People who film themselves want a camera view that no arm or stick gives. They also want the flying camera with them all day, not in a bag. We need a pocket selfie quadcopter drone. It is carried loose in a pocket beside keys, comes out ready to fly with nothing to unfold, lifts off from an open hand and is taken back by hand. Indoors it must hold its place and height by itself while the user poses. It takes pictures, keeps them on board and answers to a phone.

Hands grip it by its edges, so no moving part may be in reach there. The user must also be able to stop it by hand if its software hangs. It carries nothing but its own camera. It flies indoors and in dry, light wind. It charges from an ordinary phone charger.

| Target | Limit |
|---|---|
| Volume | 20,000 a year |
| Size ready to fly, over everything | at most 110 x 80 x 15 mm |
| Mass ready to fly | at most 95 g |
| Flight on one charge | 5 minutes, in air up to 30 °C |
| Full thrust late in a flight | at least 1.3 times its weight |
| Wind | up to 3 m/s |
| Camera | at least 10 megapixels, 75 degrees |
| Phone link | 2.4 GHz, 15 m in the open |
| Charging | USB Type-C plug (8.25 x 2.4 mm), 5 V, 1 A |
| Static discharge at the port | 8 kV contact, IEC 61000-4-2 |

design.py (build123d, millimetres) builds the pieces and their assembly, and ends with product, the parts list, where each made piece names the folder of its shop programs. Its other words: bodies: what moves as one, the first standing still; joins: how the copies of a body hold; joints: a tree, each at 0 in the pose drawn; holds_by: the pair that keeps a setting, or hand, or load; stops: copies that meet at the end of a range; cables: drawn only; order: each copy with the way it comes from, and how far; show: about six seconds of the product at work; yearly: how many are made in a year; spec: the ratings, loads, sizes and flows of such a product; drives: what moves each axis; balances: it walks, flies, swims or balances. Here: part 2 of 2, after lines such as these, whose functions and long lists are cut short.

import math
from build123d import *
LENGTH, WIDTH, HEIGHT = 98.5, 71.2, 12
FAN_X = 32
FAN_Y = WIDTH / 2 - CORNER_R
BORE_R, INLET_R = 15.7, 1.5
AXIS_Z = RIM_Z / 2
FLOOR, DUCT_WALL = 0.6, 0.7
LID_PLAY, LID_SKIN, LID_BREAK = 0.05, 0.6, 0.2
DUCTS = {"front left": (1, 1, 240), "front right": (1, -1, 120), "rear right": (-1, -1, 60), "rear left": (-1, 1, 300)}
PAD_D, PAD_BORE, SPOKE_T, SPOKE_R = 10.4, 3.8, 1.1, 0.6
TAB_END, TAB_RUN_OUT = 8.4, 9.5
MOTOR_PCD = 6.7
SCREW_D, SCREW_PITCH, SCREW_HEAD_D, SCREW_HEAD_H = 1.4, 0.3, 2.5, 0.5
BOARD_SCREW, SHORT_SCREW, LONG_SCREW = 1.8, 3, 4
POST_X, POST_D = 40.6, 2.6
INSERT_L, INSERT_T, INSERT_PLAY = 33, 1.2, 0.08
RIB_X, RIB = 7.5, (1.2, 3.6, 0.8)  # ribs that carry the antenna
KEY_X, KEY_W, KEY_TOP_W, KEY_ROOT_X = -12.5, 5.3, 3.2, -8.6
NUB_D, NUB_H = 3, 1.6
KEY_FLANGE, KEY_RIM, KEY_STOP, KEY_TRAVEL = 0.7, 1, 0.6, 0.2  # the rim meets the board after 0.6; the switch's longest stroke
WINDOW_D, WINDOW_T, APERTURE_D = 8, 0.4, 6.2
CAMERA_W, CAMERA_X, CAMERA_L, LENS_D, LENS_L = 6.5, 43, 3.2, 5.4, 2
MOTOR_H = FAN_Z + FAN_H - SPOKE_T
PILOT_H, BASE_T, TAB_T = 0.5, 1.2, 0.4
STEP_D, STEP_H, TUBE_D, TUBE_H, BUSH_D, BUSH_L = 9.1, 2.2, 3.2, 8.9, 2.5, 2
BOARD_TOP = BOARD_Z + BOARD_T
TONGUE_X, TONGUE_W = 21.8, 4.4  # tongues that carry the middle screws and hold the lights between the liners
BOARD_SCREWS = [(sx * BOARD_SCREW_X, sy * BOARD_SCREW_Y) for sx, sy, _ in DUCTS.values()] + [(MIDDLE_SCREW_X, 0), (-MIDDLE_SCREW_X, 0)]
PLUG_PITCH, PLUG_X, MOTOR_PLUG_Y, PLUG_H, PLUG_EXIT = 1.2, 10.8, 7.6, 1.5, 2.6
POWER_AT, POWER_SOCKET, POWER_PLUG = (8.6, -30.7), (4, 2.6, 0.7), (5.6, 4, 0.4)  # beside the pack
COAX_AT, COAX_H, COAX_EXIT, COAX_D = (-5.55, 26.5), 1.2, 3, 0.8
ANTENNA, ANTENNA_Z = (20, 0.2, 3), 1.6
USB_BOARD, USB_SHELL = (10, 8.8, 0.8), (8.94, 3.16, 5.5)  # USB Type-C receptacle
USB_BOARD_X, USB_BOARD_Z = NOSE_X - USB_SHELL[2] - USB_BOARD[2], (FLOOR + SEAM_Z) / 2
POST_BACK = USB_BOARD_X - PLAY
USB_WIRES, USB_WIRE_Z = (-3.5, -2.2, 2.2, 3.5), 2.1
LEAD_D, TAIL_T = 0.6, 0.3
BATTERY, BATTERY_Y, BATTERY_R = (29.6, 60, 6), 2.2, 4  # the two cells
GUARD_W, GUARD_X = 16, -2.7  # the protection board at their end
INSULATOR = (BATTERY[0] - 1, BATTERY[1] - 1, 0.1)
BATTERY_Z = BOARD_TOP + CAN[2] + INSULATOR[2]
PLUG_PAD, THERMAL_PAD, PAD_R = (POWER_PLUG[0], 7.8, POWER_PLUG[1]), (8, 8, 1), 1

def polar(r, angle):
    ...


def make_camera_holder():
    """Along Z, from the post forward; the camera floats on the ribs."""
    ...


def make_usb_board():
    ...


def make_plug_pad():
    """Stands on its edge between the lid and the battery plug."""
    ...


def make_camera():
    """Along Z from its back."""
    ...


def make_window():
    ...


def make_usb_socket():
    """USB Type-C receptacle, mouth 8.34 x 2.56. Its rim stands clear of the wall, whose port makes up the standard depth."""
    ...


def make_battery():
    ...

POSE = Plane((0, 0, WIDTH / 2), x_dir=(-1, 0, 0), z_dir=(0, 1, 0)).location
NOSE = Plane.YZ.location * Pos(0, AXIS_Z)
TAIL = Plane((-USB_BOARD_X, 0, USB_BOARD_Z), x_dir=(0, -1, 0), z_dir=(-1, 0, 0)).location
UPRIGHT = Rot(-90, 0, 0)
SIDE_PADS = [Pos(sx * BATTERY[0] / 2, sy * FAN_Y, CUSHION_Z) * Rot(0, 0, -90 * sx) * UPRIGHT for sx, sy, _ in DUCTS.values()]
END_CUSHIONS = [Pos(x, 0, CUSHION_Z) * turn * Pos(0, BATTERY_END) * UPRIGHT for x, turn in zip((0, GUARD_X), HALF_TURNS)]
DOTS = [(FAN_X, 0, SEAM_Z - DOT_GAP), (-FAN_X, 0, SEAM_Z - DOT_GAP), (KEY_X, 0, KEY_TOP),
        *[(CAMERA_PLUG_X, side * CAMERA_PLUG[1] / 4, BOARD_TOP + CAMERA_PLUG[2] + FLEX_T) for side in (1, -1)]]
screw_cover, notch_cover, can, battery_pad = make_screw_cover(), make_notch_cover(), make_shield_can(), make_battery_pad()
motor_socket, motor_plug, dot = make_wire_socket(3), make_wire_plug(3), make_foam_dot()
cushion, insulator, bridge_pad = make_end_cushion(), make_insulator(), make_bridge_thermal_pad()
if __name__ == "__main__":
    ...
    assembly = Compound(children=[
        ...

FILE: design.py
        POSE * NOSE * Pos(0, 0, CAMERA_X) * make_camera(),  # Camera-1
        POSE * NOSE * Pos(0, 0, POST_BACK) * make_camera_holder(),  # Camera holder-1
        POSE * NOSE * Pos(0, 0, LENGTH / 2 - WINDOW_T) * make_window(),  # Lens window-1
        POSE * TAIL * make_usb_board(),  # USB board-1
        POSE * TAIL * Pos(0, AXIS_Z - USB_BOARD_Z, USB_BOARD[2]) * make_usb_socket(),  # USB socket-1
        POSE * Pos(0, 0, BATTERY_Z) * make_battery(),  # Battery-1
        *[POSE * place * battery_pad for place in SIDE_PADS],  # Battery pad
        *[POSE * place * cushion for place in END_CUSHIONS],  # End cushion
        *[POSE * Pos(0, BATTERY_Y, z - INSULATOR[2]) * insulator for z in (BATTERY_Z, HEIGHT - LID_SKIN)],  # Insulator
        POSE * Pos(*POWER_AT, (BOARD_TOP + POWER_SOCKET[2] + POWER_PLUG[2] + HEIGHT - LID_SKIN) / 2) * UPRIGHT * Pos(0, 0, -PLUG_PAD[2] / 2) * make_plug_pad(),  # Plug pad-1
        *[POSE * Pos(*place) * dot for place in DOTS],  # Foam dot
    ])


def at(x, y, z):
    return [round(v, 3) for v in (POSE * Pos(x, y, z)).position]


def way(x, y, z):
    return [round(v, 3) for v in (POSE * Pos(Vector(x, y, z).normalized())).position - POSE.position]


def lead(d, finish, *route):
    return {"d": d, "finish": finish, "through": [["airframe", at(*point), way(*heading)] for point, heading in route]}


def motor_lead(name, lane):
    """From the terminal tab along the wide spoke, under the liner and up to the plug."""
    sx, sy, _ = DUCTS[name]
    dx, dy = polar(1, DUCTS["front left"][2])
    spoke = lambda r, z: ((FAN_X + r * dx + 0.7 * lane * dy, FAN_Y + r * dy - 0.7 * lane * dx, z + LEAD_D / 2), (dx, dy, 0))
    route = [spoke(TAB_END - 1, SPOKE_T + TAB_T), spoke(TAB_END + 3, SPOKE_T + 0.05), spoke(BORE_R + 0.6, SPOKE_T + 0.05),
             ((21.2, 2.6 + 0.7 * lane, 1.5), (-1, 0.1, 0.1)),
             ((18.5 + 0.35 * lane, 4.3 + 0.7 * lane, 2.9), (-1, 1, 0.9)),
             ((16.2 + 0.2 * lane, 6.6 + 1.05 * lane, BOARD_TOP + 0.9), (-1, 0.75, 0.05)),
             ((PLUG_X + PLUG_EXIT, MOTOR_PLUG_Y + PLUG_PITCH * lane, BOARD_TOP + 0.9), (-1, 0, 0))]
    return lead(LEAD_D, ("red plastic", "black plastic", "white plastic")[lane], *[[(sx * x, sy * y, z) for x, y, z in pair] for pair in route])


def usb_lead(k):
    """From the USB board past the post, two wires above each other at each side, and through the neck to its plug."""
    y, lane = USB_WIRES[k], k - 1.5
    side, z = math.copysign(1, y), USB_WIRE_Z + (abs(lane) - 0.5)
    return lead(LEAD_D, ("red plastic", "black plastic", "white plastic", "green plastic")[k],
                ((-USB_BOARD_X, y, USB_WIRE_Z), (1, 0, 0)), ((-POST_X + 1.2, side * 1.8, z), (1, -0.55 * side, 0.2)),
                ((-FAN_X - 2, 0.68 * lane, 4.5), (1, 0, 0.25)), ((-TONGUE_X, 0.68 * lane, BOARD_TOP + 2), (1, 0, 0)),
                ((-PLUG_X - PLUG_EXIT, PLUG_PITCH * lane, BOARD_TOP + 0.9), (1, 0, 0)))


def battery_tail(pole):
    """One pole's half of the pack's flat cable, 2 wide: from the plug, with a dip for slack, up into the protection board."""
    x, y = POWER_AT[0] - POWER_PLUG[0] / 2, POWER_AT[1] + pole * POWER_PLUG[1] / 4
    return lead(TAIL_T, "#b8741a plastic", ((x, y, BOARD_TOP + POWER_SOCKET[2] + TAIL_T / 2), (-1, 0, 0)),
                ((GUARD_X, y, BOARD_TOP + TAIL_T), (-1, 0, 0)), ((GUARD_X - GUARD_W / 4, y, BATTERY_Z), (-1, 0, 1)))


def antenna_lead():
    x, y, z = COAX_AT[0], WIDTH / 2 - INSERT_T - RIB[2] - ANTENNA[1] - COAX_D / 2, ANTENNA_Z + ANTENNA[2] / 2
    return lead(COAX_D, "black plastic", ((x, COAX_AT[1] + COAX_EXIT, BOARD_TOP + COAX_H - COAX_D / 2), (0, 1, 0)),
                ((x + 4, y - 0.2, z + 0.3), (1, 0.1, -0.1)), ((RIB_X, y, z), (1, 0, 0)))


def numbered(name, count):
    return [f"{name}-{n + 1}" for n in range(count)]


def made(folder, material, finish):
    return {"folder": folder, "material": material, "finish": finish}


def bought(name, material, finish, grams, **more):
    return {"bought": name, "material": material, "finish": finish, "grams": grams, **more}


def screw(length, grams=0.05):
    return bought(f"wafer-head cross screw M{SCREW_D}x{length}, with locking patch", "steel", "nickel", grams,
                  threads=[{"male": True, "d": SCREW_D, "pitch": SCREW_PITCH, "from": [0, 0, 0], "to": [0, 0, -length]}])


def put(copies, direction, travel=15):
    return {"put": copies, "from": way(*direction), "travel": travel}


ABOVE, BELOW = (0, 0, 1), (0, 0, -1)
MOTOR = "brushless outrunner motor 0805, 8000 KV, 0.45 ohm hot, 7.6 V 15 W, 2.2 A peak"
TACT_SWITCH = "tactile switch KXT331, 3 N, 15 V 20 mA"
CAMERA = "camera module 12 MP 85 degrees, 2.8 V 0.3 W, with flat cable and plug"
ANODISED = "#62626c anodised aluminium"
FAN_COPIES = ["Clockwise fan-1", "Anticlockwise fan-1", "Clockwise fan-2", "Anticlockwise fan-2"]
STATORS = [[f"Motor {part}-{n}" for part in ("base", "terminal", "stator", "winding", "bush")] + [f"Motor bush-{n + 4}"] for n in (1, 2, 3, 4)]
BELLS = [[f"Motor {part}-{n}" for part in ("bell", "magnets", "clip")] for n in (1, 2, 3, 4)]
TOP_PARTS = [*numbered("Shield can", 2), *numbered("Motor socket", 4), "USB lead socket-1", "Battery socket-1", "Antenna socket-1", "Camera socket-1"]
BOTTOM_PARTS = ["Sonar-1", "Flow camera-1", "Video processor-1", "Card socket-1"]
PACK_PADS = numbered("Battery pad", 4) + numbered("End cushion", 2)
PLUGS = [*[(f"Motor plug-{n}", f"Motor socket-{n}") for n in (1, 2, 3, 4)], ("USB lead plug-1", "USB lead socket-1"), ("Antenna plug-1", "Antenna socket-1")]


def spin(turns):
    """Diagonal fans turn alike, neighbours against each other."""
    return {f"{name} fan": -sx * sy * 360 * turns for name, (sx, sy, _) in DUCTS.items()}


product = {
    "name": "AirSelfie2 pocket camera drone",
    "yearly": 20000,
    "pieces": {
        "Lower shell": made("lower_shell", "aluminium 6061-T6", ANODISED),
        "Upper shell": made("upper_shell", "aluminium 6061-T6", ANODISED),
        "Side insert": made("side_insert", "PC", "#222226 plastic"),
        "Duct liner": made("duct_liner", "PC", "#c8c8c6 plastic"),
        "Sonar dish": made("sonar_dish", "ABS", "black plastic"),
        "Power button": made("power_button", "PC", "black plastic"),
        "Clockwise fan": made("fan_cw", "PA6", "black plastic"),  # nylon fills blades this thin, polycarbonate does not
        "Anticlockwise fan": made("fan_ccw", "PA6", "black plastic"),
        "Screw cover": made("screw_cover", "TPU", "black rubber"),
        "Notch cover": made("notch_cover", "TPU", "black rubber"),
        "Camera holder": made("camera_holder", "silicone", "black rubber"),
        "Main board": made("main_board", "FR4", "#14401f plastic"),
        "USB board": made("usb_board", "FR4", "#14401f plastic"),
        "Shield can": made("shield_can", "nickel silver", "nickel"),
        "Battery pad": made("battery_pad", "foam", "black foam"),
        "End cushion": made("end_cushion", "foam", "black foam"),
        "Plug pad": made("plug_pad", "rubber EPDM", "black rubber"),
        "Foam dot": made("foam_dot", "foam", "black foam"),
        "Insulator": made("insulator", "PET", "black plastic"),
        "Thermal pad": made("thermal_pad", "silicone", "#8fa8c8 rubber"),
        "Bridge thermal pad": made("bridge_thermal_pad", "silicone", "#8fa8c8 rubber"),
        "Motor base": bought(MOTOR, "aluminium", "aluminium", 0.45, threads=[
            {"male": False, "d": SCREW_D, "pitch": SCREW_PITCH, "from": [*polar(MOTOR_PCD / 2, a), 0], "to": [*polar(MOTOR_PCD / 2, a), STEP_H]} for a in (60, 180, 300)]),
        "Motor terminal": bought(MOTOR, "FR4", "black plastic", 0.01),
        "Motor stator": bought(MOTOR, "electrical steel", "dark grey paint", 0.65),
        "Motor winding": bought(MOTOR, "copper", "copper", 0.5),
        "Motor bush": bought(MOTOR, "sintered bronze", "bronze", 0.04),
        "Motor bell": bought(MOTOR, "steel", "#77797d steel", 1.5),
        "Motor magnets": bought(MOTOR, "NdFeB", "nickel", 0.6),
        "Motor clip": bought(MOTOR, "spring steel", "nickel", 0.01),
        "Motor screw": screw(SHORT_SCREW),
        "Case screw": screw(LONG_SCREW),
        "Board screw": screw(BOARD_SCREW, 0.04),
        "Sonar": bought("ultrasonic transducer MA40H1S, 40 kHz, 5.2 x 5.2 surface mount", "nickel silver", "#cfc6b0 paint", 0.1),
        "Flow camera": bought("optical flow camera module, surface mount, 3.3 V 0.05 W", "plastic", "black plastic", 0.25),
        "Power switch": bought(TACT_SWITCH, "plastic", "nickel", 0.006),
        "Switch plunger": bought(TACT_SWITCH, "plastic", "black plastic", 0.0004),
        "Video processor": bought("video processor chip with memory, QFN68, 1 W", "plastic", "black plastic", 0.2),
        "Card socket": bought("microSD socket Molex 104031", "stainless steel", "stainless steel", 0.3),
        "Memory card": bought("microSD card 16 GB", "plastic", "black plastic", 0.25),
        "Motor socket": bought("Pico-EZmate header 3-pole, 2.5 A", "plastic", "black plastic", 0.04),
        "Motor plug": bought("Pico-EZmate plug 3-pole, keyed, 2.5 A", "plastic", "white plastic", 0.04),
        "USB lead socket": bought("Pico-EZmate header 4-pole, 2.5 A", "plastic", "black plastic", 0.05),
        "USB lead plug": bought("Pico-EZmate plug 4-pole, keyed, 2.5 A", "plastic", "white plastic", 0.05),
        "Battery socket": bought("board socket BM25, two power and two signal poles, 10 A", "plastic", "black plastic", 0.02),
        "Battery plug": bought("flat-cable plug BM25 on its stiffener, 10 A", "plastic", "black plastic", 0.04),
        "Antenna socket": bought("MHF4 coaxial socket", "brass", "gold", 0.01),
        "Antenna plug": bought("MHF4 coaxial plug", "brass", "gold", 0.02),
        "Antenna": bought("flexible antenna 2.4 GHz, self-adhesive, 20 x 3", "polyimide", "black plastic", 0.06),
        "Camera socket": bought("SlimStack board socket 20-pole", "plastic", "black plastic", 0.03),
        "Camera flex": bought(CAMERA, "polyimide", "#b8741a plastic", 0.06),
        "Camera": bought(CAMERA, "plastic", "black plastic", 0.5),
        "Lens window": bought("cover glass 8 x 0.4, coated", "glass", "dark glass", 0.05),
        "USB socket": bought("USB Type-C receptacle, upright, 5.5 high, 5 V 3 A", "stainless steel", "stainless steel", 0.4),
        "Battery": bought("lithium polymer battery 2S 7.6 V 450 mAh 20C, wrapped, with protection and thermistor", "lithium polymer", "aluminium", 23),
    },
    "bodies": {"airframe": ["Lower shell-1"], "key": ["Power button-1", "Foam dot-3", "Switch plunger-1"],
               **{f"{name} rotor": [fan, *rotor] for name, fan, rotor in zip(DUCTS, FAN_COPIES, BELLS)}},
    "joins": [
        *[[copy, "Lower shell-1", "glue"] for copy in (*numbered("Side insert", 2), "Lens window-1", "Sonar dish-1", "Thermal pad-1", *numbered("Bridge thermal pad", 2))],
        ["Antenna-1", "Side insert-1", "glue"], *[[copy, "Upper shell-1", "glue"] for copy in ("Insulator-2", "Plug pad-1")],
        *[[dot, seat, "glue"] for dot, seat in zip(numbered("Foam dot", 5), (*numbered("Duct liner", 2), "Power button-1", "Camera flex-1", "Camera flex-1"))],
        # The bead that beds the USB board on the post also grips the ends of its wires
        ["USB board-1", "Lower shell-1", "glue"],
        # The pack and the screw covers stick by tape that peels off
        *[[can, "Insulator-1", "glue"] for can in numbered("Shield can", 2)], *[[copy, "Battery-1", "glue"] for copy in ("Insulator-1", *PACK_PADS)],
        *[[cover, fixing, "glue"] for cover, fixing in zip(numbered("Screw cover", 2) + numbered("Notch cover", 4), numbered("Case screw", 6))],
        *[[fan, rotor[0], how] for fan, rotor in zip(FAN_COPIES, BELLS) for how in ("press", "snap")],
        *[[copy, "Main board-1", "solder"] for copy in (*TOP_PARTS, *BOTTOM_PARTS, "Power switch-1")],
        ["USB socket-1", "USB board-1", "solder"], ["Camera-1", "Camera holder-1", "press"],
        # Plugs and the card are held by their sockets' spring contacts and catches, and pull out by hand
        *[[plug, socket, "press"] for plug, socket in (*PLUGS, ("Battery plug-1", "Battery socket-1"), ("Camera flex-1", "Camera socket-1"), ("Memory card-1", "Card socket-1"))],
    ],
    "joints": [
        *[{"name": f"{name} fan", "type": "hinge", "on": "airframe", "moves": f"{name} rotor", "at": at(sx * FAN_X, sy * FAN_Y, SPOKE_T + MOTOR_H / 2), "axis": way(*ABOVE)}
          for name, (sx, sy, _) in DUCTS.items()],
        # The range is the switch's stroke; the button first sinks about 0.3 further into its foam dot
        {"name": "power key", "type": "slide", "on": "airframe", "moves": "key", "at": at(KEY_X, 0, FLOOR), "axis": way(*ABOVE), "range": [0, KEY_TRAVEL],
         "holds_by": ["Switch plunger-1", "Power switch-1"]},
    ],
    "stops": [{"joint": "power key", "at": 0, "between": ["Power button-1", "Lower shell-1"]},
              {"joint": "power key", "at": KEY_TRAVEL, "between": ["Switch plunger-1", "Power switch-1"]}],
    # 8000 KV gives 1.2 mN m an ampere. Winding, bridge and leads have 0.7 ohm when hot, the pack 0.15.
    # Hover: 29500 rpm, 1.65 mN m, 1.55 A in the winding at 4.8 V, and 0.21 N a fan.
    # Full power, at the controllers' limit of 2.2 A: 35700 rpm, 2.4 mN m, 6 V and 1.2 N from all four, 1.46 times the weight.
    # Late in a flight, with the pack at 7.2 V unloaded, 35400 rpm and 1.43 times are left.
    "drives": [{"joint": f"{name} fan", "by": [f"Motor stator-{n + 1}", f"Motor bell-{n + 1}"], "rated": 0.0018, "peak": 0.0024, "speed": 35700 * 6, "brake": False}
               for n, name in enumerate(DUCTS)],
    "balances": True,
    # Rails. VBAT: the pack, 7.6 V, 4.6 A in hover and 9 A at peak, by its flat cable to J1, which also brings the cells' middle and the thermistor.
    #        VBUS: USB-C, 5 V 1 A, by the four-wire lead to J6 and the step-up charger BQ25887. It wakes the flight controller, which sets 4.35 V a cell.
    #              The lead's two data lines are clamped at the socket by the TVS array TPD2EUSB30.
    #        3.3 V 1 A: TPS62162 from VBAT, started by the key or by VBUS, each through a resistor. 1.1 V 0.6 A: TLV62569, for the video processor. 2.8 V and 1.8 V 0.15 A: for the camera.
    # Motors: each by three leads to J2..J5, from its own bridge DRV8311H (5 A peak) and controller EFM8, which reads the bridge's current and fault lines.
    #         No encoders, no brakes. The leads are glued along the wide spoke.
    # Sensors: camera by its flat cable to J7, antenna by coax to J8; sonar, flow camera, gyro with compass and barometer sit on the main board.
    # Stop: the key puts all four bridges to sleep through a transistor, without software; held for 7.5 s it also resets the flight controller. The phone's command drops ARM.
    "cables": [
        *[motor_lead(name, lane) for name in DUCTS for lane in (-1, 0, 1)],
        *[usb_lead(k) for k in range(4)],
        battery_tail(1), battery_tail(-1),
        antenna_lead(),
    ],
    "order": [
        {"put": ["Lower shell-1"]},
        {"group": "left side", "steps": [{"put": ["Side insert-1"]}, put(["Antenna-1"], (0, -1, 0))]},
        put(["@left side"], (0, 1, 0)), put(["Side insert-2"], (0, -1, 0)), put(["Lens window-1"], (1, 0, 0)),
        put(["Sonar dish-1", "Thermal pad-1"], ABOVE), put(numbered("Bridge thermal pad", 2), ABOVE), put(["Power button-1"], ABOVE), put(["Foam dot-3"], ABOVE),
        # Each motor is held by its base, set on its peg and screwed from below
        *[step for n in range(4) for step in (put(STATORS[n] + BELLS[n], ABOVE), put(numbered("Motor screw", 12)[3 * n:3 * n + 3], BELOW))],
        # An anvil backs the shaft's end, and the press tool clocks the bell by its three holes
        put(FAN_COPIES, ABOVE),
        {"group": "main board", "steps": [{"put": ["Main board-1"]}, put(TOP_PARTS, ABOVE), put(BOTTOM_PARTS, BELOW), put(["Power switch-1", "Switch plunger-1"], BELOW),
                                          put(["Memory card-1"], (1, 0, 0), 25)]},
        put(["@main board"], ABOVE), put(numbered("Board screw", len(BOARD_SCREWS)), ABOVE),
        {"group": "USB port", "steps": [{"put": ["USB board-1"]}, put(["USB socket-1"], (-1, 0, 0))]}, put(["@USB port"], ABOVE),
        {"group": "camera", "steps": [{"put": ["Camera-1", "Camera flex-1"]}, put(["Camera holder-1"], (1, 0, 0))]}, put(["@camera"], ABOVE),
        put([plug for plug, _ in PLUGS], ABOVE), put(numbered("Duct liner", 2), ABOVE), put([f"Foam dot-{n}" for n in (1, 2, 4, 5)], ABOVE),
        {"group": "pack", "steps": [{"put": ["Battery-1"]}, put(["Insulator-1"], BELOW), put(PACK_PADS[:2], (1, 0, 0)), put(PACK_PADS[2:4], (-1, 0, 0)),
                                    put(["End cushion-1"], (0, 1, 0)), put(["End cushion-2"], (0, -1, 0))]},
        # The pack's plug lies beside it: it goes on last, and comes off first
        put(["@pack"], ABOVE), put(["Battery plug-1"], ABOVE),
        {"group": "lid", "steps": [{"put": ["Upper shell-1"]}, put(["Insulator-2", "Plug pad-1"], BELOW)]}, put(["@lid"], ABOVE),
        put(numbered("Case screw", 6), ABOVE), put(numbered("Screw cover", 2) + numbered("Notch cover", 4), ABOVE),
    ],
    "show": [{"move": {"power key": KEY_TRAVEL}, "seconds": 0.4}, {"light": True, "seconds": 0.3}, {"move": {"power key": 0}, "seconds": 0.3},
             {"move": spin(0.5), "seconds": 1.2}, {"move": spin(5), "seconds": 4, "steady": True}],
    "spec": {"size": [LENGTH, HEIGHT + NUB_H, WIDTH], "grams": 80.3, "volts": 7.6, "watts": 35, "run_hours": 0.083},
}
